**Kick-off: compact air slide**

Builders of small assembly machines buy our cylinders and then bolt them to a separate guide to push, lift and insert parts. They want one unit that does both: a pneumatic linear slide table. We'll build about 6,000 a year on our own lines, so tooling that pays back within two years is fine. Factory cost should stay under 70 dollars.

**Motion and load**
- Stroke 50 mm. The fitter must be able to shorten it at the extended end by up to 4 mm and lock the setting.
- Theoretical push 50 N at 0.5 MPa and 70 N at 0.7 MPa.
- Payload 1 kg, with its centre as far out as the table's front end.
- Speed up to 500 mm/s.
- No play in the guide as delivered.

**Room**
- Retracted, at most 120 mm long and 65 mm wide, air fittings and stroke setting included.
- At most 27 mm from machine plate to tool face.
- At most 350 g, because slides ride on other slides.

**Interfaces on customers' machines**
- Machine plate: four M4 screws in one line, 23 mm apart, and 3 mm dowels.
- Tools on top: six M3 on a 38 x 23 mm grid, and 3 mm dowels. Tools in front: two M4, 30 mm apart.
- Air: M5 ports for 4 mm tube. The tubes must not move with the table.
- Our 4 mm round magnetic cylinder switches.

**Air and surroundings**
- Filtered air at 0.15 to 0.7 MPa, proof pressure 1.05 MPa.
- Clean indoor machines, -10 to 60 °C.

**Service**
- Seals must be replaceable without resetting the guide.

---

## What the numbers ask for

A push of 50 N at 0.5 MPa needs 100 mm² of piston. At the lowest supply, 0.15 MPa, that area gives only 15 N, so friction must stay small.

There are three load cases:

- **Overhang.** 1 kg at the extended table's front end.
- **End blow.** Polyurethane buffers of the size that fits here should take about 0.027 J. With full air pressure behind it, I put the blow at 270 N. Both figures are estimates to be tested.
- **Proof pressure.** 1.05 MPa in the cylinders.

## Fitting 100 mm² under a 27 mm tool face

| Choice | Option | At the brief's limits | Verdict |
|---|---|---|---|
| Cylinder | One 12 mm bore | 2.5 floor + 12 bore + 2 roof + 11.5 guide and table = 28 mm | Too high |
| | Two 8 mm bores side by side | 2 x 50.3 = 100.5 mm²; 24 mm high | Chosen |
| Guide | Plain ways | Overhang presses with 30 N in all; at friction 0.2 that costs 6 N of the 11 N return force at 0.15 MPa | Too much drag |
| | Two rows of crossed rollers | Rolling, and can be preloaded to zero play | Chosen |
| Stroke setting | Stop on a rod led out at the rear | Retracted, the rod stands out by the stroke: 108 + 50 = 158 mm | Too long |
| | Stop beside the body | 108 mm long, 55.8 mm wide over the elbows | Chosen |

The bores lie 15 mm apart, which leaves a 7 mm web. The machine's M4 line and the guide's M3 screws run up through it.

## A guide that takes a blow off its middle

The side stop has a price: it sits 25.5 mm from the middle, so 270 N yaws the table with 6.9 N m. Each row has twelve 2 mm rollers at 3.8 mm pitch. If the load rises linearly along the loaded half of each row, the end roller takes 6,885 x 20.9 / 2,065 = 70 N sideways, or 99 N across its 45° contact.

Between the grinding relief and the gap, the contact line is 0.73 mm long. The pressure is √(99/0.73 x 115,000/π), about 2,200 MPa. The overhang gives about 12 N and 780 MPa, before preload. Hardened steel stands about 4,000 MPa at rest; aluminium tracks would dent. Guide and rails are therefore tool steel at 60 HRC.

The guide is 13 x 6.5 x 74 mm. It sits in a stepped seat whose flanks and rear shoulder locate it. One rail lies against the table's wall, and four set screws press the other inwards. Both rails are the same part, turned end for end.

The rollers travel half as far as the table. At 50 mm stroke the 45.6 mm cage stands 1.7 mm clear of the stoppers at each end.

## Pistons that don't fight the guide

Two cylinders and a preloaded guide never line up exactly. Each rod therefore ends in a grooved bushing that hangs in an open slot of the end plate, with 0.3 mm of play to either side and 0.2 mm lengthwise.

Each M5 port continues as a 1.8 mm drilling through the near bore and the web into the far bore. One port feeds both cylinders and no hole needs a plug. At 500 mm/s the air moves at 100.5 x 500 / 2.54, about 20 m/s.

## Stops

Inwards, a buffer in the end plate meets the body between the bores. It pulls the plate off the table at a lever: 270 N x 15/5.5 = 740 N on two M3 screws, which clamp with about 2 kN each at 1.2 N m.

Outwards, a striker on the table meets the soft tip of an M6 adjuster bolt in a bracket. Both blocks sit in 1 mm deep seats, so a flank takes the blow. The bolt is 17.5 mm long; screwed in by 5 mm, it still reaches 3.95 mm into the 4 mm lock nut. If the adjuster is removed, bumpers on the rods stop the table 0.5 mm later.

## Pieces, materials and processes

The mass limit rules out a steel body. Its plain block less the two bores is 40 cm³, which is 108 g in aluminium and 314 g in steel. The cost aim settles the sections: an extrusion die gives the switch grooves and the table's channel, which would otherwise be milled 6,000 times.

| Piece | Material | Process | What it asks of the shape |
|---|---|---|---|
| Body, table | aluminium 6063-T6 | extruded, milled, hard anodised | constant section; seats with room for the coat |
| End plate | aluminium 6061-T6 | milled, hard anodised | two set-ups |
| Striker, bracket | aluminium 6061-T6 | milled, anodised | straight blocks |
| Guide, rails | tool steel O1 | milled, hardened, ground | round relief at each raceway's root |
| Roller cage | PA6 | injection moulded | 0.6 mm web; lips that strip off the core |
| Stoppers | stainless 304 | blanked | flat, 1.5 mm |
| Rod | stainless 303 | turned, flats milled, ground, polished | one diameter between the shoulders |
| Bushing, adjuster bolt | stainless 303 | turned, socket broached | |
| Piston, collars | aluminium 6061-T6 | turned | |
| Rod cover | aluminium 6061-T6 | turned, anodised | seal pocket open to the front |
| Seal support | brass C360 | turned, nickel plated | |
| Head cap | acetal | injection moulded, groove turned | no parting line across the O-ring |
| Buffers, adjuster tip | TPU | injection moulded | barbs or a stretch fit |

Rollers, magnet, seals, circlips, screws, dowels, lock nut and elbows are bought.

## Air and switches

Both ports are on the fixed body, so no tube moves. The elbows swivel. Pointing down they reach 10 mm below the slide's base, so on a wide machine plate they are turned to the rear, with the front tube bent past the rear elbow. One piston carries a ring magnet beside two switch grooves. The slide itself has no wiring.

## Assembly and a change of seals

1. Seat each rod seal in its cover on the bench. Slide the cover on from the piston end, so the lips never meet the spanner flats.
2. Add bumper, two collars or a collar and the magnet, and piston. Push the cartridges into the bores, close both ends with circlips and test for leaks.
3. Screw on the bushings.
4. Build table, rails, rollers and guide upside down. Set the preload, then fit stoppers and end plate.
5. Lower this unit onto the body, its slots over the bushings, and fit four screws from below.
6. Fit striker, bracket, adjuster and elbows.

For new seals, the slide comes off its machine plate, and the same four screws free the whole table with its preload untouched. A new rod seal also needs the glued piston unscrewed.

## Check against the brief

| Target | Verdict |
|---|---|
| Stroke 50 mm, 4 mm setting | Met: 50 mm, 5 mm setting |
| Push 50 and 70 N, theoretical | Met: 50.3 and 70.4 N; a real 50 N needs about 0.54 MPa (estimate) |
| 1 kg at the front end | Met for the rollers at rest, before preload: about 780 of 4,000 MPa; their life under preload and repeated end blows is still to be worked out |
| 500 mm/s | Missed at full payload: the buffers allow 500 mm/s with 0.07 kg, 290 with 0.5 kg and 215 with 1 kg. At 500 mm/s, 1 kg alone brings 0.5 x 1 x 0.5² = 0.125 J against their 0.027 J, so before release each end needs a small hydraulic shock absorber, whose room and price are still open; the model still lacks both absorbers |
| No play | Not shown yet: four set screws can take out the play, but their torque must be worked out, then proved on first units |
| 120 x 65 mm, 27 mm high | Met as drawn: 108 x 55.8 mm, 24 mm; still to be shown with shock absorbers |
| 350 g | Met as drawn: about 315 g with elbows and screws; still to be checked whether the shock absorbers and their mounts stay within the other 35 g |
| Machine, tool, air and switch interfaces | Met for the fits; the magnet's switching points to be tested |
| Still tubes | Met |
| 0.15 MPa supply | Missed for lifting 1 kg by the return stroke: with about 0.15 kg of moving parts it weighs 11.3 N, the whole return force. The bores must grow or the buyer allow more pressure, which is still to be asked. Otherwise to be tested: 11 N return force against seal friction and the shock absorber's spring |
| Proof 1.05 MPa | Met by sum: 1.05 x 4/1.5 = 2.8 MPa in the thinnest wall around the pressurised bores, which yields at about 170 MPa; leaks to be tested |
| -10 to 60 °C | To be tested; a warm, damp cage grows about 0.5 mm and stays free. At 60 °C the table outgrows the steel between its walls by 30 x 40 x 0.000012 = 0.014 mm; the preload must be chosen to cover that |
| Seals without resetting | Met |
| 70 dollars | Not costed; the sum is due before release, as is the tooling's payback within two years; extrusions, mouldings and one rail for both sides serve it, but two shock absorbers come on top |

Weak spots:

- The roller tracks have no wipers, so the slide suits clean machines only.
- The striker's screws have only 3.7 mm of thread, because a rail lies behind that wall; pull-out is to be tested.
- The adjuster's tip lands partly over a striker counterbore with 0.75 mm of wall. This stays open: the wall's stress at 270 N must be worked out, and the striker lengthened if it is too high. It also needs an endurance test.
- The rails keep 1.0 mm of hardened steel between raceway and screw counterbore, to be checked for hardening cracks.

One is a hazard: nothing holds a lifted load once the air is gone, so it could fall on someone's hand. The instructions, still to be written, must therefore demand that machine builders fit a pilot-operated check valve with a hand vent close to the port that carries such a load, and prop the load during work under it.

design.py (build123d, millimetres) builds the pieces and their assembly, and ends with product, the parts list, where each made piece names the folder of its shop programs. Its other words: bodies: what moves as one, the first standing still; joins: how the copies of a body hold; joints: a tree, each at 0 in the pose drawn; after: joints that move first; holds_by: the pair that keeps a setting, or hand, or load; flexible: thin and springy; stops: copies that meet at the end of a range; couples: gears, screws, belts and cables; order: each copy with the way it comes from, and how far; show: about six seconds of the product at work; stands: false if it is held, hung or bolted down; mounted: what a wall, door or bench holds; planet: wheels on a carrier; carries: the load of its use; yearly: how many are made in a year; spec: the ratings, loads, sizes and flows of such a product; drives: what moves each axis; tools: tool points with their payload. Part 1 of 2:

FILE: design.py
"""Air slide table: twin 8 mm bores, 50 mm stroke, crossed-roller guide, stroke adjuster at the extended end."""
import math

from build123d import *


# x runs from the body's rear face with the table retracted, y from the guide's middle, z from the base.
STROKE, EXTENDED, ADJUSTMENT = 50, 28.5, 5
BASE_HEIGHT = 11.5
FRONT, REAR, PORT_SIDE, SENSOR_SIDE, UP, DOWN = (1, 0, 0), (-1, 0, 0), (0, -1, 0), (0, 1, 0), (0, 0, 1), (0, 0, -1)
SIDES = (-1, 1)

# Threads and screws
PITCH = {2: 0.4, 2.5: 0.45, 3: 0.5, 4: 0.7, 5: 0.8, 6: 1}
CLEARANCE = {2: 2.2, 2.5: 2.9, 3: 3.4}
COUNTERBORE = {2.5: (5, 1.5), 3: (6, 3.2)}  # M2.5 for ISO 7380 button heads, M3 for ISO 4762 cap heads
CAP_HEAD = {3: (5.5, 2.5), 4: (7, 3)}  # head, key
BUTTON_D, BUTTON_H, BUTTON_RIM, BUTTON_TOP_D, BUTTON_KEY = 4.7, 1.4, 0.2, 1.9, 1.5  # ISO 7380 M2.5
LEAD_IN, DRILL_POINT, SPARE_PITCHES = 0.3, 140, 2
MOUTH = 0.2  # countersink of a tapped hole

# Body
BODY_L, BODY_H, BODY_PORT_Y, BODY_SENSOR_Y, BODY_EDGE = 100.5, 13.5, -20, 17, 0.5
SEAT_Z, LEDGE_Y = 13, -17.7
REGISTER_Z, REGISTER_RELIEF_D = 12.5, 4  # under the guide the seat steps down, to locate it by its flanks and its rear end
SEAT_PLAY = 0.06  # of the guide in its register; about half is left after anodising
FLUTE_FROM, FLUTE_TO, FLUTE_DEPTH, FLUTE_SLOPE, BARREL_R = 4.6, 11.7, 0.7, 1.3, 6
SENSOR_D, SENSOR_MOUTH, SENSOR_LIP_R, SENSOR_Y, SENSOR_ZS = 4.2, 3.4, 0.3, 14.6, (3.4, 9.4)  # round grooves for 4 mm cylinder switches
BORE, BORE_Y, BORE_Z = 8, 7.5, 6.5
BORE_MOUTH, REAR_MOUTH_L, FRONT_MOUTH_L, SEAL_LEAD = 9, 3.2, 9, 30  # depths and lead-in angle
RING_GROOVE_D, RING_GROOVE_W, REAR_RING_X, FRONT_RING_X = 9.4, 0.9, 2.2, 97.4  # DIN 472 grooves, placed by their inner flanks
PORT_XS, PORT_THREAD_L = (24.5, 84.5), 4.5  # M5 x 0.8 air ports
PASSAGE_D = 1.8  # wide enough for a drill that reaches the far bore
PASSAGE_L = 23.8
BASE_XS, BASE_THREAD_L = (20, 43, 66, 89), 8.2  # M4 mounting holes
LOCATOR_D, LOCATOR_DEPTH, LOCATOR_SLOT_L = 3.04, 3, 4  # hole and slot for ISO 2338 3 mm dowels: 3 H9 once anodised
BASE_LOCATOR_Y, BASE_SLOT_X, BASE_DOWEL_X = -15, BASE_XS[1], BASE_XS[3]
REAR_HOLE_YS, REAR_HOLE_ZS, REAR_THREAD_L = (0, -15), (3.4, 9.9), 4
GUIDE_SCREW_XS = (34, 55, 76, 97)
SIDE_SEAT_DEPTH = 1
SIDE_SEAT_Y = BODY_PORT_Y + SIDE_SEAT_DEPTH
SIDE_SEAT_PLAY, LOADED_FLANK_PLAY = 0.2, 0.03  # of striker and bracket before anodising: in all, and at the flank that takes the blow
SIDE_SEAT_SHIFT = SIDE_SEAT_PLAY / 2 - LOADED_FLANK_PLAY

# Table
TABLE_REAR, TABLE_FRONT, TABLE_W, TABLE_TOP, TABLE_CHAMFER = 1, 102, 40, 24, 2
RELIEF_W, RELIEF_DEPTH = 15.6, 0.3
DECK_Z, VAULT_W, VAULT_H = 19, 14.2, 0.6
FIXED_WALL_Y, PRELOAD_WALL_Y, WALL_Z, LIP_W, LIP_H = -15, 15.5, 14, 1.4, 0.5
FRONT_WALL_Y, BAY_END, BAY_R = 13.5, 88, 3  # ahead of the rails the walls keep their extruded width for the end plate's screws
ACCESS_D, ACCESS_XS = 7, (BASE_XS[0], BASE_XS[1], BASE_XS[3])
TOOL_XS, TOOL_Y = (20, 58, 96), 11.5  # M3 tool holes
RAIL_SCREW_PITCH, RAIL_SCREWS, RAIL_SCREW_Y = 18, 4, 11.5
STRIKER_SEAT_XS = (12.2, 31.2)

# End plate
PLATE_T, PLATE_BOTTOM, PLATE_TOP = 6, 1.8, 23.5
NOSE_POCKET_PLAY, NOSE_POCKET_DEPTH, NOSE_POCKET_R = 0.6, 3.3, 1.6  # blind pocket that the guide's nose enters on retraction
FORK_W, FORK_RECESS_W, FORK_T, FORK_LEAD = 6.4, 9.2, 2.8, 0.5  # U-slots in which the rod ends float, their front recesses
PLATE_TOOL_Y, PLATE_TOOL_Z = 15, 12  # M4 tool holes
PLATE_SCREW_Y, PLATE_SCREW_Z, PLATE_THREAD_L = 16.2, 18, 8  # M3, at half the height of the table's walls
PIN_D, PIN_L, PIN_Y, PIN_Z, PIN_IN_TABLE, PIN_HOLE_L = 2, 6, 9, 21.3, 3.5, 3.5
PIN_PILOT_D, PIN_PILOT_L, PIN_PRESS_D, PIN_SLIP_D = 1.8, 4.1, PIN_D, 2.06
END_BUMPER_Z, END_BUMPER_D, END_BUMPER_SHANK, END_BUMPER_SHANK_L = 8.5, 5.5, 3, 2
END_BUMPER_BARB_D, END_BUMPER_BARB_L, END_BUMPER_POCKET = 3.8, 1.5, 4
END_BUMPER_T = TABLE_FRONT - BODY_L
SOFT_GRIP = 0.4  # interference of the rod bumpers and the adjuster tip's barbs

# Crossed-roller guide
GUIDE_X, RAIL_X = 29, 4
GUIDE_L, RAIL_L = 74, 76
GUIDE_W, GUIDE_H, RAIL_H = 13, DECK_Z - REGISTER_Z, 5
TRACK_GAP = 0.8  # room for the thinnest cage web that fills in the mould
RAIL_W = -FIXED_WALL_Y - GUIDE_W / 2 - TRACK_GAP
ROLLER_D, ROLLER_L, ROLLER_PITCH, ROLLERS, ROLLER_Z = 2, 1.9, 3.8, 12, 16.5
ROLLER_Y = (GUIDE_W + TRACK_GAP) / 2
VEE = ROLLER_D / math.sqrt(2)
VEE_RELIEF_D, VEE_RELIEF = 1, 1.45  # round run-out for the grinding wheel, and its root from the rollers' axis
VEE_MOUTH_D = ROLLER_D + 2 * LEAD_IN  # lead-in at both ends of each raceway
PRELOAD_SCREW_L = 4
GUIDE_BOLT_XS = (BASE_XS[1], BASE_XS[3])  # M3 mounting screws may pass down here
CAGE_L = ROLLERS * ROLLER_PITCH  # stays free between its stoppers when the table runs into the rod bumpers
CAGE_H, CAGE_WEB, CAGE_PLAY, CAGE_W = 4.6, 0.6, 0.15, 2
POCKET_PLAY, POCKET_MOUTH_L, POCKET_MOUTH_H, POCKET_MOUTH_R = 0.1, 1.8, 2.55, 0.7  # the mouths' lips overlap each roller by 0.1
STOPPER_T, STOPPER_R = 1.5, 1
GUIDE_STOPPER_W, GUIDE_STOPPER_H, GUIDE_STOPPER_Y = GUIDE_W, 5, 3.3
RAIL_STOPPER_W, RAIL_STOPPER_H, RAIL_STOPPER_Y = 6.4, 4.8, 10.4
CROSS_HEAD_D, CROSS_SCREW_L, STOPPER_SINK, STOPPER_THREAD_L = 4, 5, 4, 4.2
CROSS_SPAN, CROSS_W, CROSS_DEPTH, CROSS_CORE = 2.3, 0.6, 1.2, 1.4
GUIDE_MID, RAIL_MID = GUIDE_X + GUIDE_L / 2, RAIL_X + RAIL_L / 2
RAIL_SCREW_OFFSETS = [(k - (RAIL_SCREWS - 1) / 2) * RAIL_SCREW_PITCH for k in range(RAIL_SCREWS)]
ROLLER_PLACES = [((k - (ROLLERS - 1) / 2) * ROLLER_PITCH, 45 * (-1) ** k) for k in range(ROLLERS)]
ROW_X = GUIDE_MID + (EXTENDED - STROKE / 2) / 2
NOSE_POCKET_W, NOSE_POCKET_H, NOSE_POCKET_Z = GUIDE_W + 2 * NOSE_POCKET_PLAY, GUIDE_H + 2 * NOSE_POCKET_PLAY, REGISTER_Z + GUIDE_H / 2

# Cylinders
ROD_NOMINAL, ROD_PLAY = 4, 0.05
ROD_D = ROD_NOMINAL - ROD_PLAY
ROD_L, ROD_REAR_THREAD, ROD_FRONT_THREAD, ROD_NECK_D, ROD_NECK_L, ROD_EDGE = 64.5, 8.5, 5, 2.3, 1, 0.15
ROD_FLATS, ROD_FLATS_L, ROD_FLATS_BACK = 3.5, 3, 0.5
BUSHING_D, BUSHING_L, BUSHING_FLANGE, BUSHING_NECK_D, BUSHING_NECK_L = 8.5, 7.5, 2, 5.8, 3
KEY_AF, KEY_DEPTH = 3.05, 2  # socket for a 3 mm hexagon key
PISTON_D, PISTON_L, PISTON_GROOVE_D, PISTON_GROOVE_W, PISTON_LAND = 7.9, 4.5, 5, 1.6, 1.2
PISTON_SEAL_D, PISTON_SEAL_FOOT, PISTON_SEAL_FOOT_H, PISTON_SEAL_CROWN = 8.4, 1.4, 0.5, 1
MAGNET_D, MAGNET_BORE, MAGNET_T = 7, 3.1, 2  # the piston collars have the same sizes
ROD_BUMPER_T = 1.5
COVER_D, COVER_L, COVER_FLANGE_D, COVER_FLANGE_L, COVER_LAND = 7.9, 7, 8.8, 2.75, 1.1
ROD_SEAL_D, ROD_SEAL_L, ROD_SEAL_ROOM, ROD_SEAL_LIP = 7, 2.3, 2.5, 0.15
SUPPORT_BORE = 5
ORING_BORE, ORING_CORD, ORING_GROOVE_D, ORING_GROOVE_W = 6, 1.2, 6.1, 1.6
CAP_D, CAP_L, CAP_FLANGE_D, CAP_NOSE_D, CAP_NOSE_L, CAP_GROOVE_AT = 7.8, 7.3, 8.8, 6.8, 2.6, 2.2
CAP_RECESS_D, CAP_RECESS_L, CAP_FILLET, DRAFT = 3.3, 5.8, 0.4, 1
CAP_GROOVE_R = 0.5  # roots of the O-ring groove
RING_T, RING_INNER_D, RING_OFFSET, RING_LUG_D, RING_LUG_R, RING_LUG_ANGLE, RING_EYE = 0.8, 7.6, 0.25, 2.5, 3.6, 33, 1
RING_TURN = 22
RING_SLACK = RING_GROOVE_W - RING_T
END_PLAY = 0.25  # caps and covers sink this far to let their rings in; the air holds them out against the rings
CAP_X = REAR_RING_X - RING_SLACK
CAP_FLANGE_L = REAR_MOUTH_L - CAP_X - END_PLAY
COVER_X = BODY_L - FRONT_MOUTH_L + END_PLAY + COVER_FLANGE_L - COVER_L
SUPPORT_L = FRONT_RING_X + RING_SLACK - COVER_X - COVER_L
BUSHING_X = TABLE_FRONT - BUSHING_FLANGE
ROD_X = BUSHING_X - ROD_L
PISTON_X = ROD_X - 2 * MAGNET_T - PISTON_L

# Stroke adjuster
STRIKER_L, STRIKER_W, STRIKER_H, STRIKER_Z, STRIKER_SCREW_PITCH, STRIKER_SCREW_Z = 14.5, 10, 7, 13.4, 7, 16.8
BRACKET_X, BRACKET_T, BRACKET_W, BRACKET_H, BRACKET_Z, BRACKET_STEP = 95, 7, 11.5, 21.5, 0.7, 1.5
BRACKET_FOOT_Z, BRACKET_SCREW_ZS, BRACKET_THREAD_L = 12.9, (4.2, 10.7), 5.3
STRIKER_SINK, BRACKET_SINK, SINK_EDGE = 3.7, 4, 0.15  # counterbores: 3.7 of thread in the table's 4 mm wall, 4.5 in the body
ADJUSTER_Y, ADJUSTER_Z = -25.5, 17.4
ADJUSTER_L = 17.5  # carries the whole nut at every setting, so its end stands out of the nut when it is backed off
TIP_D, TIP_T, TIP_SHANK, TIP_SHANK_L, TIP_BARB_L = 4.6, 1.5, 2.5, 3.6, 1
NUT_AF, NUT_T, NUT_TURN = 8, 4, -15
ADJUSTER_X = STRIKER_SEAT_XS[1] + STRIKER_L / 2 + STROKE + TIP_T

GASKET_D, GASKET_T, GASKET_SQUEEZE = 7.2, 0.5, 0.1
STUD_THREAD_L, STUD_AF, STUD_HEX_L, STUD_SPIGOT_D, STUD_SPIGOT_L, ELBOW_BORE = 3.6, 7, 5.2, 4.4, 2, 2.5
STUD_COLLAR_D, STUD_L = 6.6, 6.4
ELBOW_REACH, ELBOW_KNEE_D, ELBOW_RIM_D, ELBOW_RIM_L, ELBOW_SWIVEL = 10.5, 6, 6.4, 1, 3
ELBOW_STEPS = ((6, 1.4), (7.2, 2.2), (7.2, 4.4), (9.3, 5.4), (9.3, 9), (9.6, 9.3), (9.6, 13.9))  # diameter, distance from the knee
TUBE_D, TUBE_STOP, SLEEVE_D, SLEEVE_L, RELEASE_D, RELEASE_T, RELEASE_GAP = 4, 4, 6, 5, 9.3, 1.8, 1
BARB_D, BARB_L = 6.8, 0.8

# The user's screws, parked loose until a tool and a mounting plate are fitted: x, side, free length under the head
TOOL_SCREWS = ((TOOL_XS[1], -1, 4.5), (TOOL_XS[1], 1, 5), (TOOL_XS[2], -1, 4), (TOOL_XS[2], 1, 4.5))
MOUNTING_FREE = 7.5
WASHER_BORE, WASHER_D, WASHER_T, SEMS_NECK_D, SEMS_NECK_L = 2.75, 7, 0.5, 2.65, 0.55

# Hole patterns, each in its piece's coordinates
BORES_REAR = [(0, s * BORE_Y, BORE_Z) for s in SIDES]
BORES_FRONT = [(BODY_L, s * BORE_Y, BORE_Z) for s in SIDES]
PORTS = [(x, BODY_PORT_Y, BORE_Z) for x in PORT_XS]
BASE_HOLES = [(x, 0, 0) for x in BASE_XS]
BASE_GUIDE_HOLES = [(x, 0, 0) for x in GUIDE_SCREW_XS]
REAR_HOLES = [(0, y, z) for y in REAR_HOLE_YS for z in REAR_HOLE_ZS]
BRACKET_SEAT = (BRACKET_X - SIDE_SEAT_SHIFT, BODY_PORT_Y, BODY_H / 2)
BRACKET_SEAT_HOLES = [(BRACKET_X, SIDE_SEAT_Y, z) for z in BRACKET_SCREW_ZS]
TOOL_HOLES = [(x, s * TOOL_Y, TABLE_TOP) for s in SIDES for x in TOOL_XS]
DECK_HOLES = [(RAIL_MID + x, s * RAIL_SCREW_Y, TABLE_TOP) for s in SIDES for x in RAIL_SCREW_OFFSETS]
PRELOAD_HOLES = [(RAIL_MID + x, TABLE_W / 2, ROLLER_Z) for x in RAIL_SCREW_OFFSETS]
STRIKER_SEATS = [(x + SIDE_SEAT_SHIFT, BODY_PORT_Y, DECK_Z) for x in STRIKER_SEAT_XS]
STRIKER_SEAT_HOLES = [(x + s * STRIKER_SCREW_PITCH / 2, SIDE_SEAT_Y, STRIKER_SCREW_Z) for x in STRIKER_SEAT_XS for s in SIDES]
TABLE_END_HOLES = [(TABLE_FRONT, s * PLATE_SCREW_Y, PLATE_SCREW_Z) for s in SIDES]
TABLE_PIN_HOLES = [(TABLE_FRONT, s * PIN_Y, PIN_Z) for s in SIDES]
PLATE_SCREW_HOLES = [(PLATE_T, y, z) for _, y, z in TABLE_END_HOLES]
PLATE_PIN_HOLES = [(0, y, z) for _, y, z in TABLE_PIN_HOLES]
PLATE_TOOL_HOLES = [(PLATE_T, s * PLATE_TOOL_Y, PLATE_TOOL_Z) for s in SIDES]
GUIDE_HOLES = [(x - GUIDE_X, 0, 0) for x in GUIDE_SCREW_XS]
GUIDE_BOLT_HOLES = [(x - GUIDE_X, 0, GUIDE_H) for x in GUIDE_BOLT_XS]
GUIDE_END_HOLES = {way: [(x, s * GUIDE_STOPPER_Y, ROLLER_Z - REGISTER_Z) for s in SIDES] for way, x in ((REAR, 0), (FRONT, GUIDE_L))}
GUIDE_VEE_ENDS = {way: [(points[0][0], s * ROLLER_Y, points[0][2]) for s in SIDES] for way, points in GUIDE_END_HOLES.items()}
RAIL_HOLES = [(x, RAIL_SCREW_Y - ROLLER_Y, -RAIL_H / 2) for x in RAIL_SCREW_OFFSETS]
RAIL_END_HOLES = {way: [(way[0] * RAIL_L / 2, RAIL_STOPPER_Y - ROLLER_Y, 0)] for way in (REAR, FRONT)}
RAIL_VEE_ENDS = {way: [(points[0][0], 0, 0)] for way, points in RAIL_END_HOLES.items()}
STRIKER_HOLES = [(s * STRIKER_SCREW_PITCH / 2, -STRIKER_W, STRIKER_SCREW_Z - STRIKER_Z) for s in SIDES]
BRACKET_HOLES = [(0, -BRACKET_W, z - BRACKET_Z) for z in BRACKET_SCREW_ZS]
BRACKET_THREAD = (BRACKET_T / 2, ADJUSTER_Y - SIDE_SEAT_Y, ADJUSTER_Z - BRACKET_Z)

ON_FLOOR, HANGING = (Align.CENTER, Align.CENTER, Align.MIN), (Align.CENTER, Align.CENTER, Align.MAX)


def tan(degrees):
    return math.tan(math.radians(degrees))


def facing(way, point):
    """A place whose z axis points that way."""
    return Plane(point, x_dir=(0, 1, 0) if way[0] else (1, 0, 0), z_dir=way).location


def on(way, points):
    return Locations(*[facing(way, p) for p in points])


def polygon(points, plane=Plane.XZ):
    """A face through the points; on the XZ plane they are (radius, height) of a turned piece."""
    return Face(Wire.make_polygon([plane.from_local_coords(p) for p in points]))


def drilled(d, depth):
    """Cuts a blind hole that ends in the drill's point."""
    outline = [(0, 0), (d / 2, 0), (d / 2, -depth), (0, -depth - d / 2 / tan(DRILL_POINT / 2))]
    add(Solid.revolve(polygon(outline), 360, Axis.Z), mode=Mode.SUBTRACT)


def countersunk(d, edge=MOUTH):
    Cone(d / 2 - edge, d / 2 + edge, 2 * edge, align=HANGING, mode=Mode.SUBTRACT)


def tapped(size, length, blind=True):
    """Cuts a tapped hole with its countersink and, if blind, the tap drill's overrun."""
    Cylinder(size / 2, length, align=HANGING, mode=Mode.SUBTRACT)
    countersunk(size)
    if blind:
        drilled(size - PITCH[size], length + SPARE_PITCHES * PITCH[size])


def counterbored(size, length, depth=None):
    d, usual = COUNTERBORE[size]
    Cylinder(CLEARANCE[size] / 2, length, align=HANGING, mode=Mode.SUBTRACT)
    Cylinder(d / 2, depth or usual, align=HANGING, mode=Mode.SUBTRACT)


def corners(sketch, points):
    return [sketch.vertices().sort_by_distance((*p, 0))[0] for p in points]


def body_section():
    """The finished section in (y, z), without the bores."""
    seat = (GUIDE_W + SEAT_PLAY) / 2
    with BuildSketch() as section:
        Polygon((BODY_PORT_Y, 0), (BODY_SENSOR_Y, 0), (BODY_SENSOR_Y, BODY_H), (seat, BODY_H), (seat, SEAT_Z), (-seat, SEAT_Z),
                (-seat, BODY_H), (LEDGE_Y, BODY_H), (LEDGE_Y, SEAT_Z), (BODY_PORT_Y, SEAT_Z), align=None)
        chamfer(corners(section, [(BODY_PORT_Y, 0), (BODY_SENSOR_Y, 0), (BODY_SENSOR_Y, BODY_H), (BODY_PORT_Y, SEAT_Z)]), BODY_EDGE)
        chamfer(corners(section, [(seat, BODY_H), (-seat, BODY_H)]), MOUTH)
        chamfer(corners(section, [(LEDGE_Y, BODY_H)]), LEAD_IN)
        with BuildSketch(mode=Mode.SUBTRACT):
            Polygon((FLUTE_FROM, 0), (FLUTE_TO, 0), (FLUTE_TO - FLUTE_SLOPE, FLUTE_DEPTH), (FLUTE_FROM + FLUTE_DEPTH, FLUTE_DEPTH), align=None)
            with Locations((BORE_Y, BORE_Z)):
                Circle(BARREL_R, mode=Mode.SUBTRACT)
            mirror(about=Plane.YZ)
        with Locations(*[(SENSOR_Y, z) for z in SENSOR_ZS]):
            Circle(SENSOR_D / 2, mode=Mode.SUBTRACT)
            Rectangle(SENSOR_D, SENSOR_MOUTH, align=(Align.MIN, Align.CENTER), mode=Mode.SUBTRACT)
        fillet(corners(section, [(BODY_SENSOR_Y, z + s * SENSOR_MOUTH / 2) for z in SENSOR_ZS for s in SIDES]), SENSOR_LIP_R)
    return section.sketch


def locator_sketch(dowel_x, slot_x, y, z):
    with BuildSketch(Plane.XY.offset(z)) as sketch:
        with Locations((dowel_x, y)):
            Circle(LOCATOR_D / 2)
        with Locations((slot_x, y)):
            SlotOverall(LOCATOR_SLOT_L, LOCATOR_D)
    return sketch.sketch


def make_body():
    lead = (BORE_MOUTH - BORE) / 2 / tan(SEAL_LEAD)
    mouth, groove, front = BORE_MOUTH / 2, RING_GROOVE_D / 2, BODY_L - FRONT_MOUTH_L
    barrel = [(0, 0), (mouth + MOUTH, 0), (mouth, MOUTH), (mouth, REAR_RING_X - RING_GROOVE_W), (groove, REAR_RING_X - RING_GROOVE_W),
              (groove, REAR_RING_X), (mouth, REAR_RING_X), (mouth, REAR_MOUTH_L), (BORE / 2, REAR_MOUTH_L + lead),
              (BORE / 2, front - lead), (mouth, front), (mouth, FRONT_RING_X), (groove, FRONT_RING_X), (groove, FRONT_RING_X + RING_GROOVE_W),
              (mouth, FRONT_RING_X + RING_GROOVE_W), (mouth, BODY_L - MOUTH), (mouth + MOUTH, BODY_L), (0, BODY_L)]
    with BuildPart() as body:
        extrude(Plane.YZ * body_section(), BODY_L, dir=FRONT)
        with BuildSketch(Plane.XY.offset(REGISTER_Z)):
            with Locations((GUIDE_X, 0)):
                Rectangle(BODY_L - GUIDE_X, GUIDE_W + SEAT_PLAY, align=(Align.MIN, Align.CENTER))
            with Locations((GUIDE_X + REGISTER_RELIEF_D / 2, 0)):
                SlotCenterToCenter(GUIDE_W + SEAT_PLAY, REGISTER_RELIEF_D, rotation=90)
        extrude(amount=BODY_H - REGISTER_Z, mode=Mode.SUBTRACT)
        with on(FRONT, BORES_REAR):
            add(Solid.revolve(polygon(barrel), 360, Axis.Z), mode=Mode.SUBTRACT)
        with on(PORT_SIDE, PORTS):
            tapped(5, PORT_THREAD_L)
            drilled(PASSAGE_D, PASSAGE_L)
        with on(PORT_SIDE, [BRACKET_SEAT]):
            Box(BRACKET_T + SIDE_SEAT_PLAY, BODY_H, SIDE_SEAT_DEPTH, align=HANGING, mode=Mode.SUBTRACT)
        with on(PORT_SIDE, BRACKET_SEAT_HOLES):
            tapped(3, BRACKET_THREAD_L)
        with on(REAR, REAR_HOLES):
            tapped(3, REAR_THREAD_L)
        with on(DOWN, BASE_HOLES):
            tapped(4, BASE_THREAD_L, blind=False)
            Hole((4 - PITCH[4]) / 2)
        with on(DOWN, BASE_GUIDE_HOLES):
            counterbored(3, REGISTER_Z)
        extrude(locator_sketch(BASE_DOWEL_X, BASE_SLOT_X, BASE_LOCATOR_Y, 0), LOCATOR_DEPTH, dir=UP, mode=Mode.SUBTRACT)
    return body.part


def table_outline(stock=0.0):
    """The section in (y, z) ahead of the rails; stock lies on the tool face and the rail seats."""
    edge, top, deck = TABLE_W / 2, TABLE_TOP + stock, DECK_Z - stock
    half = [(VAULT_W / 2 - VAULT_H, DECK_Z + VAULT_H), (VAULT_W / 2 + stock, deck), (FRONT_WALL_Y, deck), (FRONT_WALL_Y, WALL_Z), (edge - LIP_W - LIP_H, WALL_Z),
            (edge - LIP_W, WALL_Z - LIP_H), (edge, WALL_Z - LIP_H), (edge, TABLE_TOP - TABLE_CHAMFER), (edge - TABLE_CHAMFER - stock, top),
            (RELIEF_W / 2 + RELIEF_DEPTH + stock, top), (RELIEF_W / 2, TABLE_TOP - RELIEF_DEPTH)]
    return half + [(-y, z) for y, z in half[::-1]]


def make_table():
    floor = TABLE_TOP - RELIEF_DEPTH
    with BuildPart() as table:
        extrude(polygon(table_outline(), Plane.YZ.offset(TABLE_REAR)), TABLE_FRONT - TABLE_REAR, dir=FRONT)
        with BuildSketch(Plane.XY.offset(WALL_Z)) as bay:
            with Locations((TABLE_REAR, FIXED_WALL_Y)):
                Rectangle(BAY_END - TABLE_REAR, PRELOAD_WALL_Y - FIXED_WALL_Y, align=(Align.MIN, Align.MIN))
            fillet(bay.vertices().group_by(Axis.X)[-1], BAY_R)
        extrude(amount=DECK_Z - WALL_Z, mode=Mode.SUBTRACT)
        with Locations(*[(x, 0, floor) for x in ACCESS_XS]):
            Hole(ACCESS_D / 2)
        extrude(locator_sketch(TOOL_XS[2], TOOL_XS[1], 0, floor), LOCATOR_DEPTH, dir=DOWN, mode=Mode.SUBTRACT)
        with on(UP, TOOL_HOLES):
            tapped(3, TABLE_TOP - DECK_Z, blind=False)
        with on(UP, DECK_HOLES):
            tapped(2.5, TABLE_TOP - DECK_Z, blind=False)
        with on(DOWN, [(x, y, DECK_Z) for x, y, _ in DECK_HOLES]):
            countersunk(2.5)
        with on(PORT_SIDE, STRIKER_SEATS):
            Box(STRIKER_L + SIDE_SEAT_PLAY, TABLE_TOP, SIDE_SEAT_DEPTH, align=HANGING, mode=Mode.SUBTRACT)
        with on(PORT_SIDE, STRIKER_SEAT_HOLES):
            tapped(3, FIXED_WALL_Y - SIDE_SEAT_Y, blind=False)
        with on(SENSOR_SIDE, PRELOAD_HOLES):
            tapped(2.5, TABLE_W / 2 - PRELOAD_WALL_Y, blind=False)
        with on(FRONT, TABLE_END_HOLES):
            tapped(3, PLATE_THREAD_L)
        with on(FRONT, TABLE_PIN_HOLES):
            pin_hole(PIN_PRESS_D)
    return table.part


def pin_hole(d):
    """Cuts a reamed dowel hole with the drill's overrun."""
    Cylinder(d / 2, PIN_HOLE_L, align=HANGING, mode=Mode.SUBTRACT)
    countersunk(d)
    drilled(PIN_PILOT_D, PIN_PILOT_L)


def plate_outline():
    edge, bevel = TABLE_W / 2, PLATE_TOP - (TABLE_TOP - TABLE_CHAMFER)
    half = [(edge, PLATE_BOTTOM), (edge, PLATE_TOP - bevel), (edge - bevel, PLATE_TOP)]
    return half + [(-y, z) for y, z in half[::-1]]


def make_end_plate():
    with BuildPart() as plate:
        with BuildSketch(Plane.YZ) as face:
            Polygon(*plate_outline(), align=None)
            with Locations(*[(s * BORE_Y, 0) for s in SIDES]):
                SlotCenterToCenter(2 * BORE_Z, FORK_W, rotation=90, mode=Mode.SUBTRACT)
            chamfer(corners(face, [(s * BORE_Y + t * FORK_W / 2, PLATE_BOTTOM) for s in SIDES for t in SIDES]), FORK_LEAD)
        extrude(amount=PLATE_T)
        with BuildSketch(Plane.YZ):
            with Locations((0, NOSE_POCKET_Z)):
                RectangleRounded(NOSE_POCKET_W, NOSE_POCKET_H, NOSE_POCKET_R)
        extrude(amount=NOSE_POCKET_DEPTH, mode=Mode.SUBTRACT)
        with BuildSketch(Plane.YZ.offset(FORK_T)):
            with Locations(*[(s * BORE_Y, 0) for s in SIDES]):
                SlotCenterToCenter(2 * BORE_Z, FORK_RECESS_W, rotation=90)
        extrude(amount=PLATE_T, mode=Mode.SUBTRACT)
        with on(FRONT, PLATE_SCREW_HOLES):
            counterbored(3, PLATE_T)
        with on(FRONT, PLATE_TOOL_HOLES):
            tapped(4, PLATE_T, blind=False)
        with on(FRONT, [(PLATE_T, 0, END_BUMPER_Z)]):
            CounterBoreHole(END_BUMPER_SHANK / 2, END_BUMPER_POCKET / 2, PLATE_T - END_BUMPER_SHANK_L)
        with on(REAR, [(0, 0, END_BUMPER_Z)]):
            countersunk(END_BUMPER_SHANK)
        with on(REAR, PLATE_PIN_HOLES):
            pin_hole(PIN_SLIP_D)
    return plate.part


def raceway():
    """Cuts the square track and its grinding relief from a section."""
    Rectangle(ROLLER_D, ROLLER_D, rotation=45, mode=Mode.SUBTRACT)
    SlotOverall(2 * VEE_RELIEF, VEE_RELIEF_D, mode=Mode.SUBTRACT)


def raceway_mouths(ends):
    for way, points in ends.items():
        with on(way, points):
            Cone(0, VEE_MOUTH_D / 2, VEE_MOUTH_D / 2, align=HANGING, mode=Mode.SUBTRACT)


def make_guide():
    with BuildPart() as guide:
        with BuildSketch(Plane.YZ) as section:
            Rectangle(GUIDE_W, GUIDE_H, align=(Align.CENTER, Align.MIN))
            chamfer(section.vertices(), MOUTH)
            with Locations(*[(s * ROLLER_Y, ROLLER_Z - REGISTER_Z) for s in SIDES]):
                raceway()
        extrude(amount=GUIDE_L)
        raceway_mouths(GUIDE_VEE_ENDS)
        with on(DOWN, GUIDE_HOLES):
            tapped(3, GUIDE_H, blind=False)
        with on(UP, GUIDE_BOLT_HOLES):
            counterbored(3, GUIDE_H)
        for way, points in GUIDE_END_HOLES.items():
            with on(way, points):
                tapped(2, STOPPER_THREAD_L)
    return guide.part


def make_rail():
    """Its origin lies at half length on the rollers' axis; the two rails are alike, turned end for end.
    Button heads keep the counterbores shallow, clear of the raceway's root and below the preload screws."""
    with BuildPart() as rail:
        with BuildSketch(Plane.YZ) as section:
            with Locations((TRACK_GAP / 2, 0)):
                Rectangle(RAIL_W, RAIL_H, align=(Align.MIN, Align.CENTER))
            chamfer(section.vertices(), LEAD_IN)
            raceway()
        extrude(amount=RAIL_L / 2, both=True)
        raceway_mouths(RAIL_VEE_ENDS)
        with on(DOWN, RAIL_HOLES):
            counterbored(2.5, RAIL_H)
        for way, points in RAIL_END_HOLES.items():
            with on(way, points):
                tapped(2, STOPPER_THREAD_L)
    return rail.part


def make_roller_cage():
    """A chain of spacers that ride in the track, tied by a web that runs in the gap between guide and rail.
    Each pocket cups its roller at 45 degrees; the roller snaps in from the side, past the lips of the pocket's mouth."""
    with BuildPart() as cage:
        with BuildSketch(Plane.YZ):
            Rectangle(ROLLER_D - 2 * CAGE_PLAY, ROLLER_D - 2 * CAGE_PLAY, rotation=45)
            Rectangle(CAGE_W, CAGE_H, mode=Mode.INTERSECT)
            Rectangle(CAGE_WEB, CAGE_H)
        extrude(amount=CAGE_L / 2, both=True)
        with BuildSketch(Plane.XZ):
            with GridLocations(ROLLER_PITCH, 0, ROLLERS, 1):
                RectangleRounded(POCKET_MOUTH_L, POCKET_MOUTH_H, POCKET_MOUTH_R)
        extrude(amount=CAGE_W, both=True, mode=Mode.SUBTRACT)
        with Locations(*[Location((x, 0, 0), (lean, 0, 0)) for x, lean in ROLLER_PLACES]):
            Cylinder((ROLLER_D + POCKET_PLAY) / 2, ROLLER_L + POCKET_PLAY, mode=Mode.SUBTRACT)
    return cage.part


def stopper(width, height, holes):
    with BuildPart() as plate:
        with BuildSketch():
            RectangleRounded(width, height, STOPPER_R)
        extrude(amount=STOPPER_T)
        with Locations(*[(x, 0, STOPPER_T) for x in holes]):
            CounterSinkHole(CLEARANCE[2] / 2, STOPPER_SINK / 2, counter_sink_angle=90)
    return plate.part


def make_guide_stopper():
    return stopper(GUIDE_STOPPER_W, GUIDE_STOPPER_H, [s * GUIDE_STOPPER_Y for s in SIDES])


def make_rail_stopper():
    return stopper(RAIL_STOPPER_W, RAIL_STOPPER_H, [0])


def rod_end(length):
    """(radius, distance from the shoulder) of an M3 end with its thread relief."""
    return [(ROD_D / 2, -2 * ROD_EDGE), (ROD_D / 2 - ROD_EDGE, 0), (ROD_NECK_D / 2, 0), (ROD_NECK_D / 2, ROD_NECK_L), (3 / 2, ROD_NECK_L),
            (3 / 2, length - LEAD_IN), (3 / 2 - LEAD_IN, length), (0, length)]


def make_rod():
    with BuildPart() as rod:
        revolve(polygon([(r, -z) for r, z in rod_end(ROD_REAR_THREAD)[::-1]] + [(r, ROD_L + z) for r, z in rod_end(ROD_FRONT_THREAD)]), Axis.Z)
        with Locations((0, 0, ROD_L - ROD_FLATS_BACK)), PolarLocations(ROD_FLATS / 2, 2):
            Box(ROD_D, ROD_D, ROD_FLATS_L, align=(Align.MIN, Align.CENTER, Align.MAX), mode=Mode.SUBTRACT)
    return rod.part


def make_floating_bushing():
    r, neck, front = BUSHING_D / 2, BUSHING_NECK_D / 2, BUSHING_FLANGE + BUSHING_NECK_L
    with BuildPart() as bushing:
        revolve(polygon([(0, 0), (r - LEAD_IN, 0), (r, LEAD_IN), (r, BUSHING_FLANGE - LEAD_IN), (r - LEAD_IN, BUSHING_FLANGE),
                         (neck, BUSHING_FLANGE), (neck, front), (r - LEAD_IN, front), (r, front + LEAD_IN),
                         (r, BUSHING_L - LEAD_IN), (r - LEAD_IN, BUSHING_L), (0, BUSHING_L)]), Axis.Z)
        Hole(3 / 2)
        with BuildSketch(Plane.XY.offset(BUSHING_L)):
            RegularPolygon(KEY_AF / 2, 6, major_radius=False)
        extrude(amount=-KEY_DEPTH, mode=Mode.SUBTRACT)
    return bushing.part


def make_piston():
    r, root, far = PISTON_D / 2, PISTON_GROOVE_D / 2, PISTON_LAND + PISTON_GROOVE_W
    with BuildPart() as piston:
        revolve(polygon([(0, 0), (r - LEAD_IN, 0), (r, LEAD_IN), (r, PISTON_LAND), (root, PISTON_LAND), (root, far), (r, far),
                         (r, PISTON_L - LEAD_IN), (r - LEAD_IN, PISTON_L), (0, PISTON_L)]), Axis.Z)
        with Locations((0, 0, PISTON_L)):
            tapped(3, PISTON_L, blind=False)
    return piston.part


def ring(outer, inner, height):
    with BuildPart() as piece:
        Cylinder(outer / 2, height, align=ON_FLOOR)
        Hole(inner / 2)
    return piece.part


def make_piston_collar():
    return ring(MAGNET_D, MAGNET_BORE, MAGNET_T)


def make_magnet():
    return ring(MAGNET_D, MAGNET_BORE, MAGNET_T)


def make_rod_bumper():
    return ring(MAGNET_D, ROD_D - SOFT_GRIP, ROD_BUMPER_T)


def make_piston_seal():
    root, crown = PISTON_GROOVE_D / 2, (PISTON_SEAL_D - PISTON_SEAL_CROWN) / 2
    with BuildPart() as seal:
        with BuildSketch(Plane.XZ):
            with Locations((root, 0)):
                Rectangle(PISTON_SEAL_FOOT_H, PISTON_SEAL_FOOT, align=(Align.MIN, Align.CENTER))
                Rectangle(crown - root, PISTON_SEAL_CROWN, align=(Align.MIN, Align.CENTER))
            with Locations((crown, 0)):
                Circle(PISTON_SEAL_CROWN / 2)
        revolve(axis=Axis.Z)
    return seal.part


def make_rod_seal():
    """A U-cup whose lips, at z = 0, face the pressure."""
    inner, outer, lip, heel = ROD_D / 2, ROD_SEAL_D / 2, ROD_SEAL_LIP, ROD_SEAL_L / 2
    with BuildPart() as seal:
        revolve(polygon([(inner - lip, 0), (inner + lip, 0), ((inner + outer) / 2, heel), (outer - lip, 0), (outer + lip, 0),
                         (outer, heel), (outer, ROD_SEAL_L), (inner, ROD_SEAL_L), (inner, heel)]), Axis.Z)
    return seal.part


def seat_cone(flange_d, spigot_d):
    """(radius, depth past the end of the bore's mouth) of a shoulder that lies on the bore's lead-in."""
    return [(d / 2, (BORE_MOUTH - d) / 2 / tan(SEAL_LEAD)) for d in (flange_d, spigot_d)]


def make_rod_cover():
    r, flange, root, far = COVER_D / 2, COVER_FLANGE_D / 2, ORING_GROOVE_D / 2, COVER_LAND + ORING_GROOVE_W
    shoulder = [(radius, COVER_L - COVER_FLANGE_L - depth) for radius, depth in seat_cone(COVER_FLANGE_D, COVER_D)[::-1]]
    with BuildPart() as cover:
        revolve(polygon([(0, 0), (r - LEAD_IN, 0), (r, LEAD_IN), (r, COVER_LAND), (root, COVER_LAND), (root, far), (r, far), *shoulder,
                         (flange, COVER_L), (0, COVER_L)]), Axis.Z)
        with Locations((0, 0, COVER_L)):
            CounterBoreHole(ROD_NOMINAL / 2, ROD_SEAL_D / 2, ROD_SEAL_ROOM)
            Cone(ROD_SEAL_D / 2, ROD_SEAL_D / 2 + LEAD_IN, LEAD_IN / tan(SEAL_LEAD), align=HANGING, mode=Mode.SUBTRACT)
        with on(DOWN, [(0, 0, 0)]):
            countersunk(ROD_NOMINAL, LEAD_IN)
    return cover.part


def make_seal_support():
    with BuildPart() as support:
        Cylinder(COVER_FLANGE_D / 2, SUPPORT_L, align=ON_FLOOR)
        chamfer(support.edges().sort_by(Axis.Z)[0], LEAD_IN)
        Hole(SUPPORT_BORE / 2)
    return support.part


def cap_outline():
    """(radius, z) of the head cap's outside as moulded, from the flange to the nose."""
    nose = CAP_L - CAP_NOSE_L
    shoulder = [(radius, CAP_FLANGE_L + depth) for radius, depth in seat_cone(CAP_FLANGE_D, CAP_D)]
    return [(CAP_FLANGE_D / 2, 0), *shoulder, (CAP_D / 2, nose), (CAP_NOSE_D / 2, nose), (CAP_NOSE_D / 2 - CAP_NOSE_L * tan(DRAFT), CAP_L)]


def cap_recess():
    with BuildPart() as recess:
        Cone(CAP_RECESS_D / 2, CAP_RECESS_D / 2 - CAP_RECESS_L * tan(DRAFT), CAP_RECESS_L, align=ON_FLOOR)
        fillet(recess.edges().sort_by(Axis.Z)[-1], CAP_FILLET)
    return recess.part


def cap_moulding():
    with BuildPart() as moulding:
        with BuildSketch(Plane.XZ) as half:
            Polygon((0, 0), *cap_outline(), (0, CAP_L), align=None)
            fillet(corners(half, [(CAP_NOSE_D / 2, CAP_L - CAP_NOSE_L)]), CAP_FILLET)
        revolve(axis=Axis.Z)
        add(cap_recess(), mode=Mode.SUBTRACT)
    return moulding.part


def make_head_cap():
    """The O-ring groove is turned into the moulding, so that no parting line crosses the seal."""
    with BuildPart() as cap:
        add(cap_moulding())
        with BuildSketch(Plane.XZ):
            with Locations((ORING_GROOVE_D / 2, CAP_GROOVE_AT)):
                RectangleRounded(CAP_D - ORING_GROOVE_D, ORING_GROOVE_W, CAP_GROOVE_R, align=(Align.MIN, Align.MIN))
        revolve(axis=Axis.Z, mode=Mode.SUBTRACT)
    return cap.part


def make_retaining_ring():
    """Its gap lies toward -y."""
    with BuildPart() as clip:
        with BuildSketch():
            Circle(RING_GROOVE_D / 2)
            with Locations((0, -RING_OFFSET)):
                Circle(RING_INNER_D / 2, mode=Mode.SUBTRACT)
            reach = RING_GROOVE_D * tan(RING_LUG_ANGLE)
            Polygon((0, 0), (-reach, -RING_GROOVE_D), (reach, -RING_GROOVE_D), align=None, mode=Mode.SUBTRACT)
            with PolarLocations(RING_LUG_R, 2, -90 - RING_LUG_ANGLE, 2 * RING_LUG_ANGLE, endpoint=True):
                Circle(RING_LUG_D / 2)
                Circle(RING_EYE / 2, mode=Mode.SUBTRACT)
            Circle(RING_GROOVE_D / 2, mode=Mode.INTERSECT)
        extrude(amount=RING_T)
    return clip.part


def buffer(head_d, head_t, shank_d, barb_d, barb_l, barb_depths):
    """A polyurethane buffer: its head stands on z = 0, and its shank has a barb at each depth below."""
    with BuildPart() as plug:
        Cylinder(head_d / 2, head_t, align=ON_FLOOR)
        fillet(plug.edges().sort_by(Axis.Z)[-1], LEAD_IN)
        Cylinder(shank_d / 2, barb_depths[-1], align=HANGING)
        with Locations(*[(0, 0, -depth) for depth in barb_depths]):
            Cone(shank_d / 2 - MOUTH, barb_d / 2, barb_l, align=HANGING)
    return plug.part


def make_end_bumper():
    return buffer(END_BUMPER_D, END_BUMPER_T, END_BUMPER_SHANK, END_BUMPER_BARB_D, END_BUMPER_BARB_L, [END_BUMPER_SHANK_L])


def make_adjuster_tip():
    return buffer(TIP_D, TIP_T, TIP_SHANK + SOFT_GRIP / 4, TIP_SHANK + SOFT_GRIP, TIP_BARB_L, [TIP_SHANK_L - k * TIP_BARB_L for k in (3, 2, 1)])


def make_striker():
    """Its origin lies on the lower edge of the face that sits in the table's seat."""
    with BuildPart() as block:
        Box(STRIKER_L, STRIKER_W, STRIKER_H, align=(Align.CENTER, Align.MAX, Align.MIN))
        chamfer(block.edges().filter_by(Axis.Y), LEAD_IN)
        chamfer(block.edges().filter_by(Axis.X).group_by(Axis.Y)[0].sort_by(Axis.Z)[-1], MOUTH)
        with on(PORT_SIDE, STRIKER_HOLES):
            counterbored(3, STRIKER_W, STRIKER_SINK)
            countersunk(COUNTERBORE[3][0], SINK_EDGE)
    return block.part


def bracket_outline():
    foot = BRACKET_FOOT_Z - BRACKET_Z
    return [(-BRACKET_W, 0), (0, 0), (0, foot), (-BRACKET_STEP, foot), (-BRACKET_STEP, BRACKET_H), (-BRACKET_W, BRACKET_H)]


def make_bracket():
    """Its foot sits in the body's seat; its head stands back to clear the table."""
    with BuildPart() as block:
        with BuildSketch(Plane.YZ) as side:
            Polygon(*bracket_outline(), align=None)
            chamfer(side.vertices().group_by(Axis.X)[0], LEAD_IN)
        extrude(amount=BRACKET_T / 2, both=True)
        with on(PORT_SIDE, BRACKET_HOLES):
            counterbored(3, BRACKET_W, BRACKET_SINK)
            countersunk(COUNTERBORE[3][0], SINK_EDGE)
        with on(FRONT, [BRACKET_THREAD]):
            tapped(6, BRACKET_T, blind=False)
    return block.part


def make_adjuster_bolt():
    with BuildPart() as bolt:
        Cylinder(6 / 2, ADJUSTER_L, align=ON_FLOOR)
        chamfer(bolt.edges().filter_by(GeomType.CIRCLE), PITCH[6] / 2)
        with on(DOWN, [(0, 0, 0)]):
            drilled(TIP_SHANK, TIP_SHANK_L + LEAD_IN)
            countersunk(TIP_SHANK)
        with Locations((0, 0, ADJUSTER_L)):
            drilled(3, KEY_DEPTH + 1)
        with BuildSketch(Plane.XY.offset(ADJUSTER_L)):
            RegularPolygon(KEY_AF / 2, 6, major_radius=False)
        extrude(amount=-KEY_DEPTH, mode=Mode.SUBTRACT)
    return bolt.part


def hexagon_crown(af, height):
    """Turns the corners of a hexagon off at 30 degrees."""
    r, drop = af / 2 - 0.1, tan(30)
    revolve(polygon([(0, 0), (r, 0), (r + 1, drop), (r + 1, height - drop), (r, height), (0, height)]), Axis.Z, mode=Mode.INTERSECT)


def make_lock_nut():
    with BuildPart() as nut:
        with BuildSketch():
            RegularPolygon(NUT_AF / 2, 6, major_radius=False)
        extrude(amount=NUT_T)
        hexagon_crown(NUT_AF, NUT_T)
        Hole(6 / 2)
    return nut.part


def make_elbow_gasket():
    return ring(GASKET_D, 5, GASKET_T + GASKET_SQUEEZE)


def make_elbow_stud():
    with BuildPart() as stud:
        with BuildSketch():
            RegularPolygon(STUD_AF / 2, 6, major_radius=False)
        extrude(amount=STUD_HEX_L)
        hexagon_crown(STUD_AF, STUD_HEX_L)
        Cylinder(5 / 2, STUD_THREAD_L, align=HANGING)
        Cylinder(STUD_COLLAR_D / 2, STUD_L, align=ON_FLOOR)
        Cylinder(STUD_SPIGOT_D / 2, STUD_L + STUD_SPIGOT_L, align=ON_FLOOR)
        chamfer(stud.edges().sort_by(Axis.Z)[0], LEAD_IN)
        Hole(ELBOW_BORE / 2)
    return stud.part


def make_elbow_body():
    """Its origin is the knee; the stud enters along -y, the tube from below."""
    neck, length = ELBOW_REACH - STUD_L, ELBOW_STEPS[-1][1]
    with BuildPart() as elbow:
        with BuildSketch(Plane.XZ):
            with BuildLine():
                side = Polyline((ELBOW_KNEE_D / 2, 0), *[(d / 2, -z) for d, z in ELBOW_STEPS], (0, -length), (0, ELBOW_KNEE_D / 2))
                RadiusArc(side @ 1, side @ 0, ELBOW_KNEE_D / 2)
            make_face()
        revolve(axis=Axis.Z)
        with on(SENSOR_SIDE, [(0, neck, 0)]):
            Cylinder(ELBOW_KNEE_D / 2 - 0.1, neck, align=HANGING)
            Cylinder(ELBOW_RIM_D / 2, ELBOW_RIM_L, align=HANGING)
            Cylinder(STUD_SPIGOT_D / 2, STUD_SPIGOT_L, align=HANGING, mode=Mode.SUBTRACT)
            Cylinder(ELBOW_BORE / 2, neck, align=HANGING, mode=Mode.SUBTRACT)
        with on(DOWN, [(0, 0, -length)]):
            CounterBoreHole(TUBE_D / 2, SLEEVE_D / 2, SLEEVE_L, depth=length - TUBE_STOP)
            drilled(TUBE_D - 1, length + ELBOW_BORE / 2 + MOUTH)
        with Locations((0, 0, SLEEVE_L - length)):
            Cylinder(BARB_D / 2, BARB_L + RELEASE_GAP, align=HANGING, mode=Mode.SUBTRACT)
    return elbow.part


def make_elbow_collar():
    with BuildPart() as collar:
        Cylinder(RELEASE_D / 2, RELEASE_T, align=HANGING)
        fillet(collar.edges().filter_by(GeomType.CIRCLE), 0.5)
        Cylinder(SLEEVE_D / 2, SLEEVE_L, align=ON_FLOOR)
        with Locations((0, 0, SLEEVE_L)):
            Cone(BARB_D / 2, SLEEVE_D / 2, BARB_L, align=HANGING)
        Hole(TUBE_D / 2)
    return collar.part

def make_cap_screw(size, length):
    head, key = CAP_HEAD[size]
    with BuildPart() as screw:
        Cylinder(head / 2, size, align=ON_FLOOR)
        chamfer(screw.edges().sort_by(Axis.Z)[-1], 0.1 * size)
        Cylinder(size / 2, length, align=HANGING)
        chamfer(screw.edges().sort_by(Axis.Z)[0], 0.12 * size)
        with BuildSketch(Plane.XY.offset(size)):
            RegularPolygon(key / 2, 6, major_radius=False)
        extrude(amount=-0.55 * size, mode=Mode.SUBTRACT)
    return screw.part


def make_button_screw(length):
    with BuildPart() as screw:
        with BuildSketch(Plane.XZ):
            with BuildLine():
                side = Polyline((BUTTON_TOP_D / 2, BUTTON_H), (0, BUTTON_H), (0, 0), (BUTTON_D / 2, 0), (BUTTON_D / 2, BUTTON_RIM))
                RadiusArc(side @ 0, side @ 1, BUTTON_D / 2)
            make_face()
        revolve(axis=Axis.Z)
        Cylinder(2.5 / 2, length, align=HANGING)
        chamfer(screw.edges().sort_by(Axis.Z)[0], LEAD_IN)
        with BuildSketch(Plane.XY.offset(BUTTON_H)):
            RegularPolygon(BUTTON_KEY / 2, 6, major_radius=False)
        extrude(amount=-0.6 * BUTTON_H, mode=Mode.SUBTRACT)
    return screw.part


def make_sems_screw():
    """Its thread is rolled after the washer is put on, which stays captive on the neck."""
    with BuildPart() as screw:
        add(make_cap_screw(3, 8))
        Cylinder(3 / 2, SEMS_NECK_L, align=HANGING, mode=Mode.SUBTRACT)
        Cylinder(SEMS_NECK_D / 2, SEMS_NECK_L, align=HANGING)
    return screw.part


def make_set_screw(size, length):
    with BuildPart() as screw:
        Cylinder(size / 2, length, align=HANGING)
        chamfer(screw.edges().sort_by(Axis.Z)[0], 0.12 * size)
        with BuildSketch():
            RegularPolygon(size / 4, 6, major_radius=False)
        extrude(amount=-0.6 * size, mode=Mode.SUBTRACT)
    return screw.part


def make_stopper_screw():
    """M2 countersunk, with a cross recess."""
    head, shank = CROSS_HEAD_D / 2, 2 / 2
    wing = [(CROSS_W / 2, -CROSS_DEPTH), (CROSS_SPAN / 2, 0)]
    with BuildPart() as screw:
        revolve(polygon([(0, 0), (head, 0), (shank, shank - head), (shank, MOUTH - CROSS_SCREW_L), (shank - MOUTH, -CROSS_SCREW_L), (0, -CROSS_SCREW_L)]), Axis.Z)
        for plane in (Plane.XZ, Plane.YZ):
            extrude(polygon(wing + [(-x, z) for x, z in wing[::-1]], plane), CROSS_W / 2, both=True, mode=Mode.SUBTRACT)
        Cone(CROSS_W / 3, CROSS_CORE / 2, CROSS_DEPTH, align=HANGING, mode=Mode.SUBTRACT)
    return screw.part


def make_roller():
    with BuildPart() as roller:
        Cylinder(ROLLER_D / 2, ROLLER_L)
    return roller.part


def make_dowel_pin():
    with BuildPart() as pin:
        Cylinder(PIN_D / 2, PIN_L, align=ON_FLOOR)
        chamfer(pin.edges().filter_by(GeomType.CIRCLE), MOUTH)
    return pin.part


def make_o_ring():
    with BuildPart() as seal:
        Torus((ORING_BORE + ORING_CORD) / 2, ORING_CORD / 2)
    return seal.part


def make_washer():
    return ring(WASHER_D, WASHER_BORE, WASHER_T)


def names(piece, *numbers):
    return [f"{piece}-{n}" for n in numbers]


def every(piece, count):
    return names(piece, *range(1, count + 1))


def put(copies, way=None, travel=None):
    return {"put": copies, "from": way, "travel": travel} if way else {"put": copies}


if __name__ == "__main__":
    fixed = Location((0, 0, BASE_HEIGHT))
    moving = fixed * Location((EXTENDED, 0, 0))
    rows = [fixed * Location((ROW_X, s * ROLLER_Y, ROLLER_Z)) for s in SIDES]
    rails = [moving * Location((RAIL_MID, s * ROLLER_Y, ROLLER_Z), (0, 0, 90 - 90 * s)) for s in SIDES]
    rail_ends = [rail * facing(way, points[0]) for rail in rails for way, points in RAIL_END_HOLES.items()]
    guide_ends = [fixed * facing(way, (x, 0, ROLLER_Z)) for way, x in ((REAR, GUIDE_X), (FRONT, GUIDE_X + GUIDE_L))]
    stopper_holes = [end * Location((s * GUIDE_STOPPER_Y, 0, 0)) for end in guide_ends for s in SIDES] + rail_ends
    knees = [fixed * Location((x, BODY_PORT_Y - GASKET_T - ELBOW_REACH, BORE_Z), (0, -ELBOW_SWIVEL, 0)) for x in PORT_XS]
    striker_place = moving * Location((STRIKER_SEAT_XS[1], SIDE_SEAT_Y, STRIKER_Z))
    bracket_place = fixed * Location((BRACKET_X, SIDE_SEAT_Y, BRACKET_Z))
    tool_heads = [moving * Location((x, s * TOOL_Y, TABLE_TOP + free)) for x, s, free in TOOL_SCREWS]
    sunk = {size: Location((0, 0, -depth)) for size, (_, depth) in COUNTERBORE.items()}

    def bores(link, x):
        """The places at x in the near and the far bore."""
        return [link * facing(FRONT, (x, s * BORE_Y, BORE_Z)) for s in SIDES]

    rail, cage, roller, rod, bushing = make_rail(), make_roller_cage(), make_roller(), make_rod(), make_floating_bushing()
    guide_stopper, rail_stopper, stopper_screw = make_guide_stopper(), make_rail_stopper(), make_stopper_screw()
    piston, collar, piston_seal, rod_bumper = make_piston(), make_piston_collar(), make_piston_seal(), make_rod_bumper()
    cover, rod_seal, support, cap = make_rod_cover(), make_rod_seal(), make_seal_support(), make_head_cap()
    o_ring, clip, pin = make_o_ring(), make_retaining_ring(), make_dowel_pin()
    gasket, stud, elbow, release = make_elbow_gasket(), make_elbow_stud(), make_elbow_body(), make_elbow_collar()
    guide_screw, rail_screw, plate_screw, preload_screw = make_cap_screw(3, 14), make_button_screw(8), make_cap_screw(3, 10), make_set_screw(2.5, PRELOAD_SCREW_L)
    striker_screw, bracket_screw, tool_screw, mounting_screw = make_cap_screw(3, 10), make_cap_screw(3, 12), make_cap_screw(3, 8), make_cap_screw(4, 14)

    assembly = Compound(children=[
        fixed * make_body(),  # Body-1
        fixed * Location((GUIDE_X, 0, REGISTER_Z)) * make_guide(),  # Guide-1
        *[fixed * facing(DOWN, p) * sunk[3] * guide_screw for p in BASE_GUIDE_HOLES],  # Guide screw
        *[end * guide_stopper for end in guide_ends],  # Guide stopper
        moving * make_table(),  # Table-1
        *[place * rail for place in rails],  # Rail
        *[place * facing(DOWN, p) * sunk[2.5] * rail_screw for place in rails for p in RAIL_HOLES],  # Rail screw
        *[moving * facing(SENSOR_SIDE, (x, PRELOAD_SCREW_L - FIXED_WALL_Y, z)) * preload_screw for x, _, z in PRELOAD_HOLES],  # Preload screw
        *[end * rail_stopper for end in rail_ends],  # Rail stopper
        *[place * Location((0, 0, STOPPER_T), (0, 0, 45)) * stopper_screw for place in stopper_holes],  # Stopper screw
        *[row * cage for row in rows],  # Roller cage
        *[row * Location((x, 0, 0), (lean, 0, 0)) * roller for row in rows for x, lean in ROLLER_PLACES],  # Roller
        moving * Location((TABLE_FRONT, 0, 0)) * make_end_plate(),  # End plate-1
        *[moving * facing(FRONT, (x - PIN_IN_TABLE, y, z)) * pin for x, y, z in TABLE_PIN_HOLES],  # Dowel pin
        *[moving * facing(FRONT, (x + PLATE_T, y, z)) * sunk[3] * plate_screw for x, y, z in TABLE_END_HOLES],  # End plate screw
        moving * facing(REAR, (TABLE_FRONT, 0, END_BUMPER_Z)) * make_end_bumper(),  # End bumper-1
        *[place * rod for place in bores(moving, ROD_X)],  # Rod
        *[place * bushing for place in bores(moving, BUSHING_X)],  # Floating bushing
        *[place * piston for place in bores(moving, PISTON_X)],  # Piston
        *[place * piston_seal for place in bores(moving, PISTON_X + PISTON_LAND + PISTON_GROOVE_W / 2)],  # Piston seal
        *[place * collar for place in bores(moving, ROD_X - MAGNET_T) + bores(moving, PISTON_X + PISTON_L)[:1]],  # Piston collar
        bores(moving, PISTON_X + PISTON_L)[1] * make_magnet(),  # Magnet-1
        *[place * rod_bumper for place in bores(moving, ROD_X)],  # Rod bumper
        *[place * cover for place in bores(fixed, COVER_X)],  # Rod cover
        *[place * rod_seal for place in bores(fixed, COVER_X + COVER_L - ROD_SEAL_L)],  # Rod seal
        *[place * support for place in bores(fixed, COVER_X + COVER_L)],  # Seal support
        *[place * cap for place in bores(fixed, CAP_X)],  # Head cap
        *[place * o_ring for x in (COVER_X + COVER_LAND, CAP_X + CAP_GROOVE_AT) for place in bores(fixed, x + ORING_GROOVE_W / 2)],  # O-ring
        *[place * clip for place in bores(fixed, FRONT_RING_X + RING_SLACK)],  # Retaining ring
        *[place * Rotation(0, 0, turn) * clip for place, turn in zip(bores(fixed, CAP_X - RING_T), (0, -RING_TURN))],  # Retaining ring
        striker_place * make_striker(),  # Striker-1
        *[striker_place * facing(PORT_SIDE, p) * Location((0, 0, -STRIKER_SINK)) * striker_screw for p in STRIKER_HOLES],  # Striker screw
        bracket_place * make_bracket(),  # Bracket-1
        *[bracket_place * facing(PORT_SIDE, p) * Location((0, 0, -BRACKET_SINK)) * bracket_screw for p in BRACKET_HOLES],  # Bracket screw
        fixed * facing(FRONT, (ADJUSTER_X, ADJUSTER_Y, ADJUSTER_Z)) * make_adjuster_bolt(),  # Adjuster bolt-1
        fixed * facing(REAR, (ADJUSTER_X, ADJUSTER_Y, ADJUSTER_Z)) * make_adjuster_tip(),  # Adjuster tip-1
        bracket_place * facing(FRONT, BRACKET_THREAD) * Rotation(0, 0, NUT_TURN) * make_lock_nut(),  # Lock nut-1
        *[fixed * facing(PORT_SIDE, p) * gasket for p in PORTS],  # Elbow gasket
        *[fixed * facing(PORT_SIDE, p) * Location((0, 0, GASKET_T)) * stud for p in PORTS],  # Elbow stud
        *[knee * elbow for knee in knees],  # Elbow body
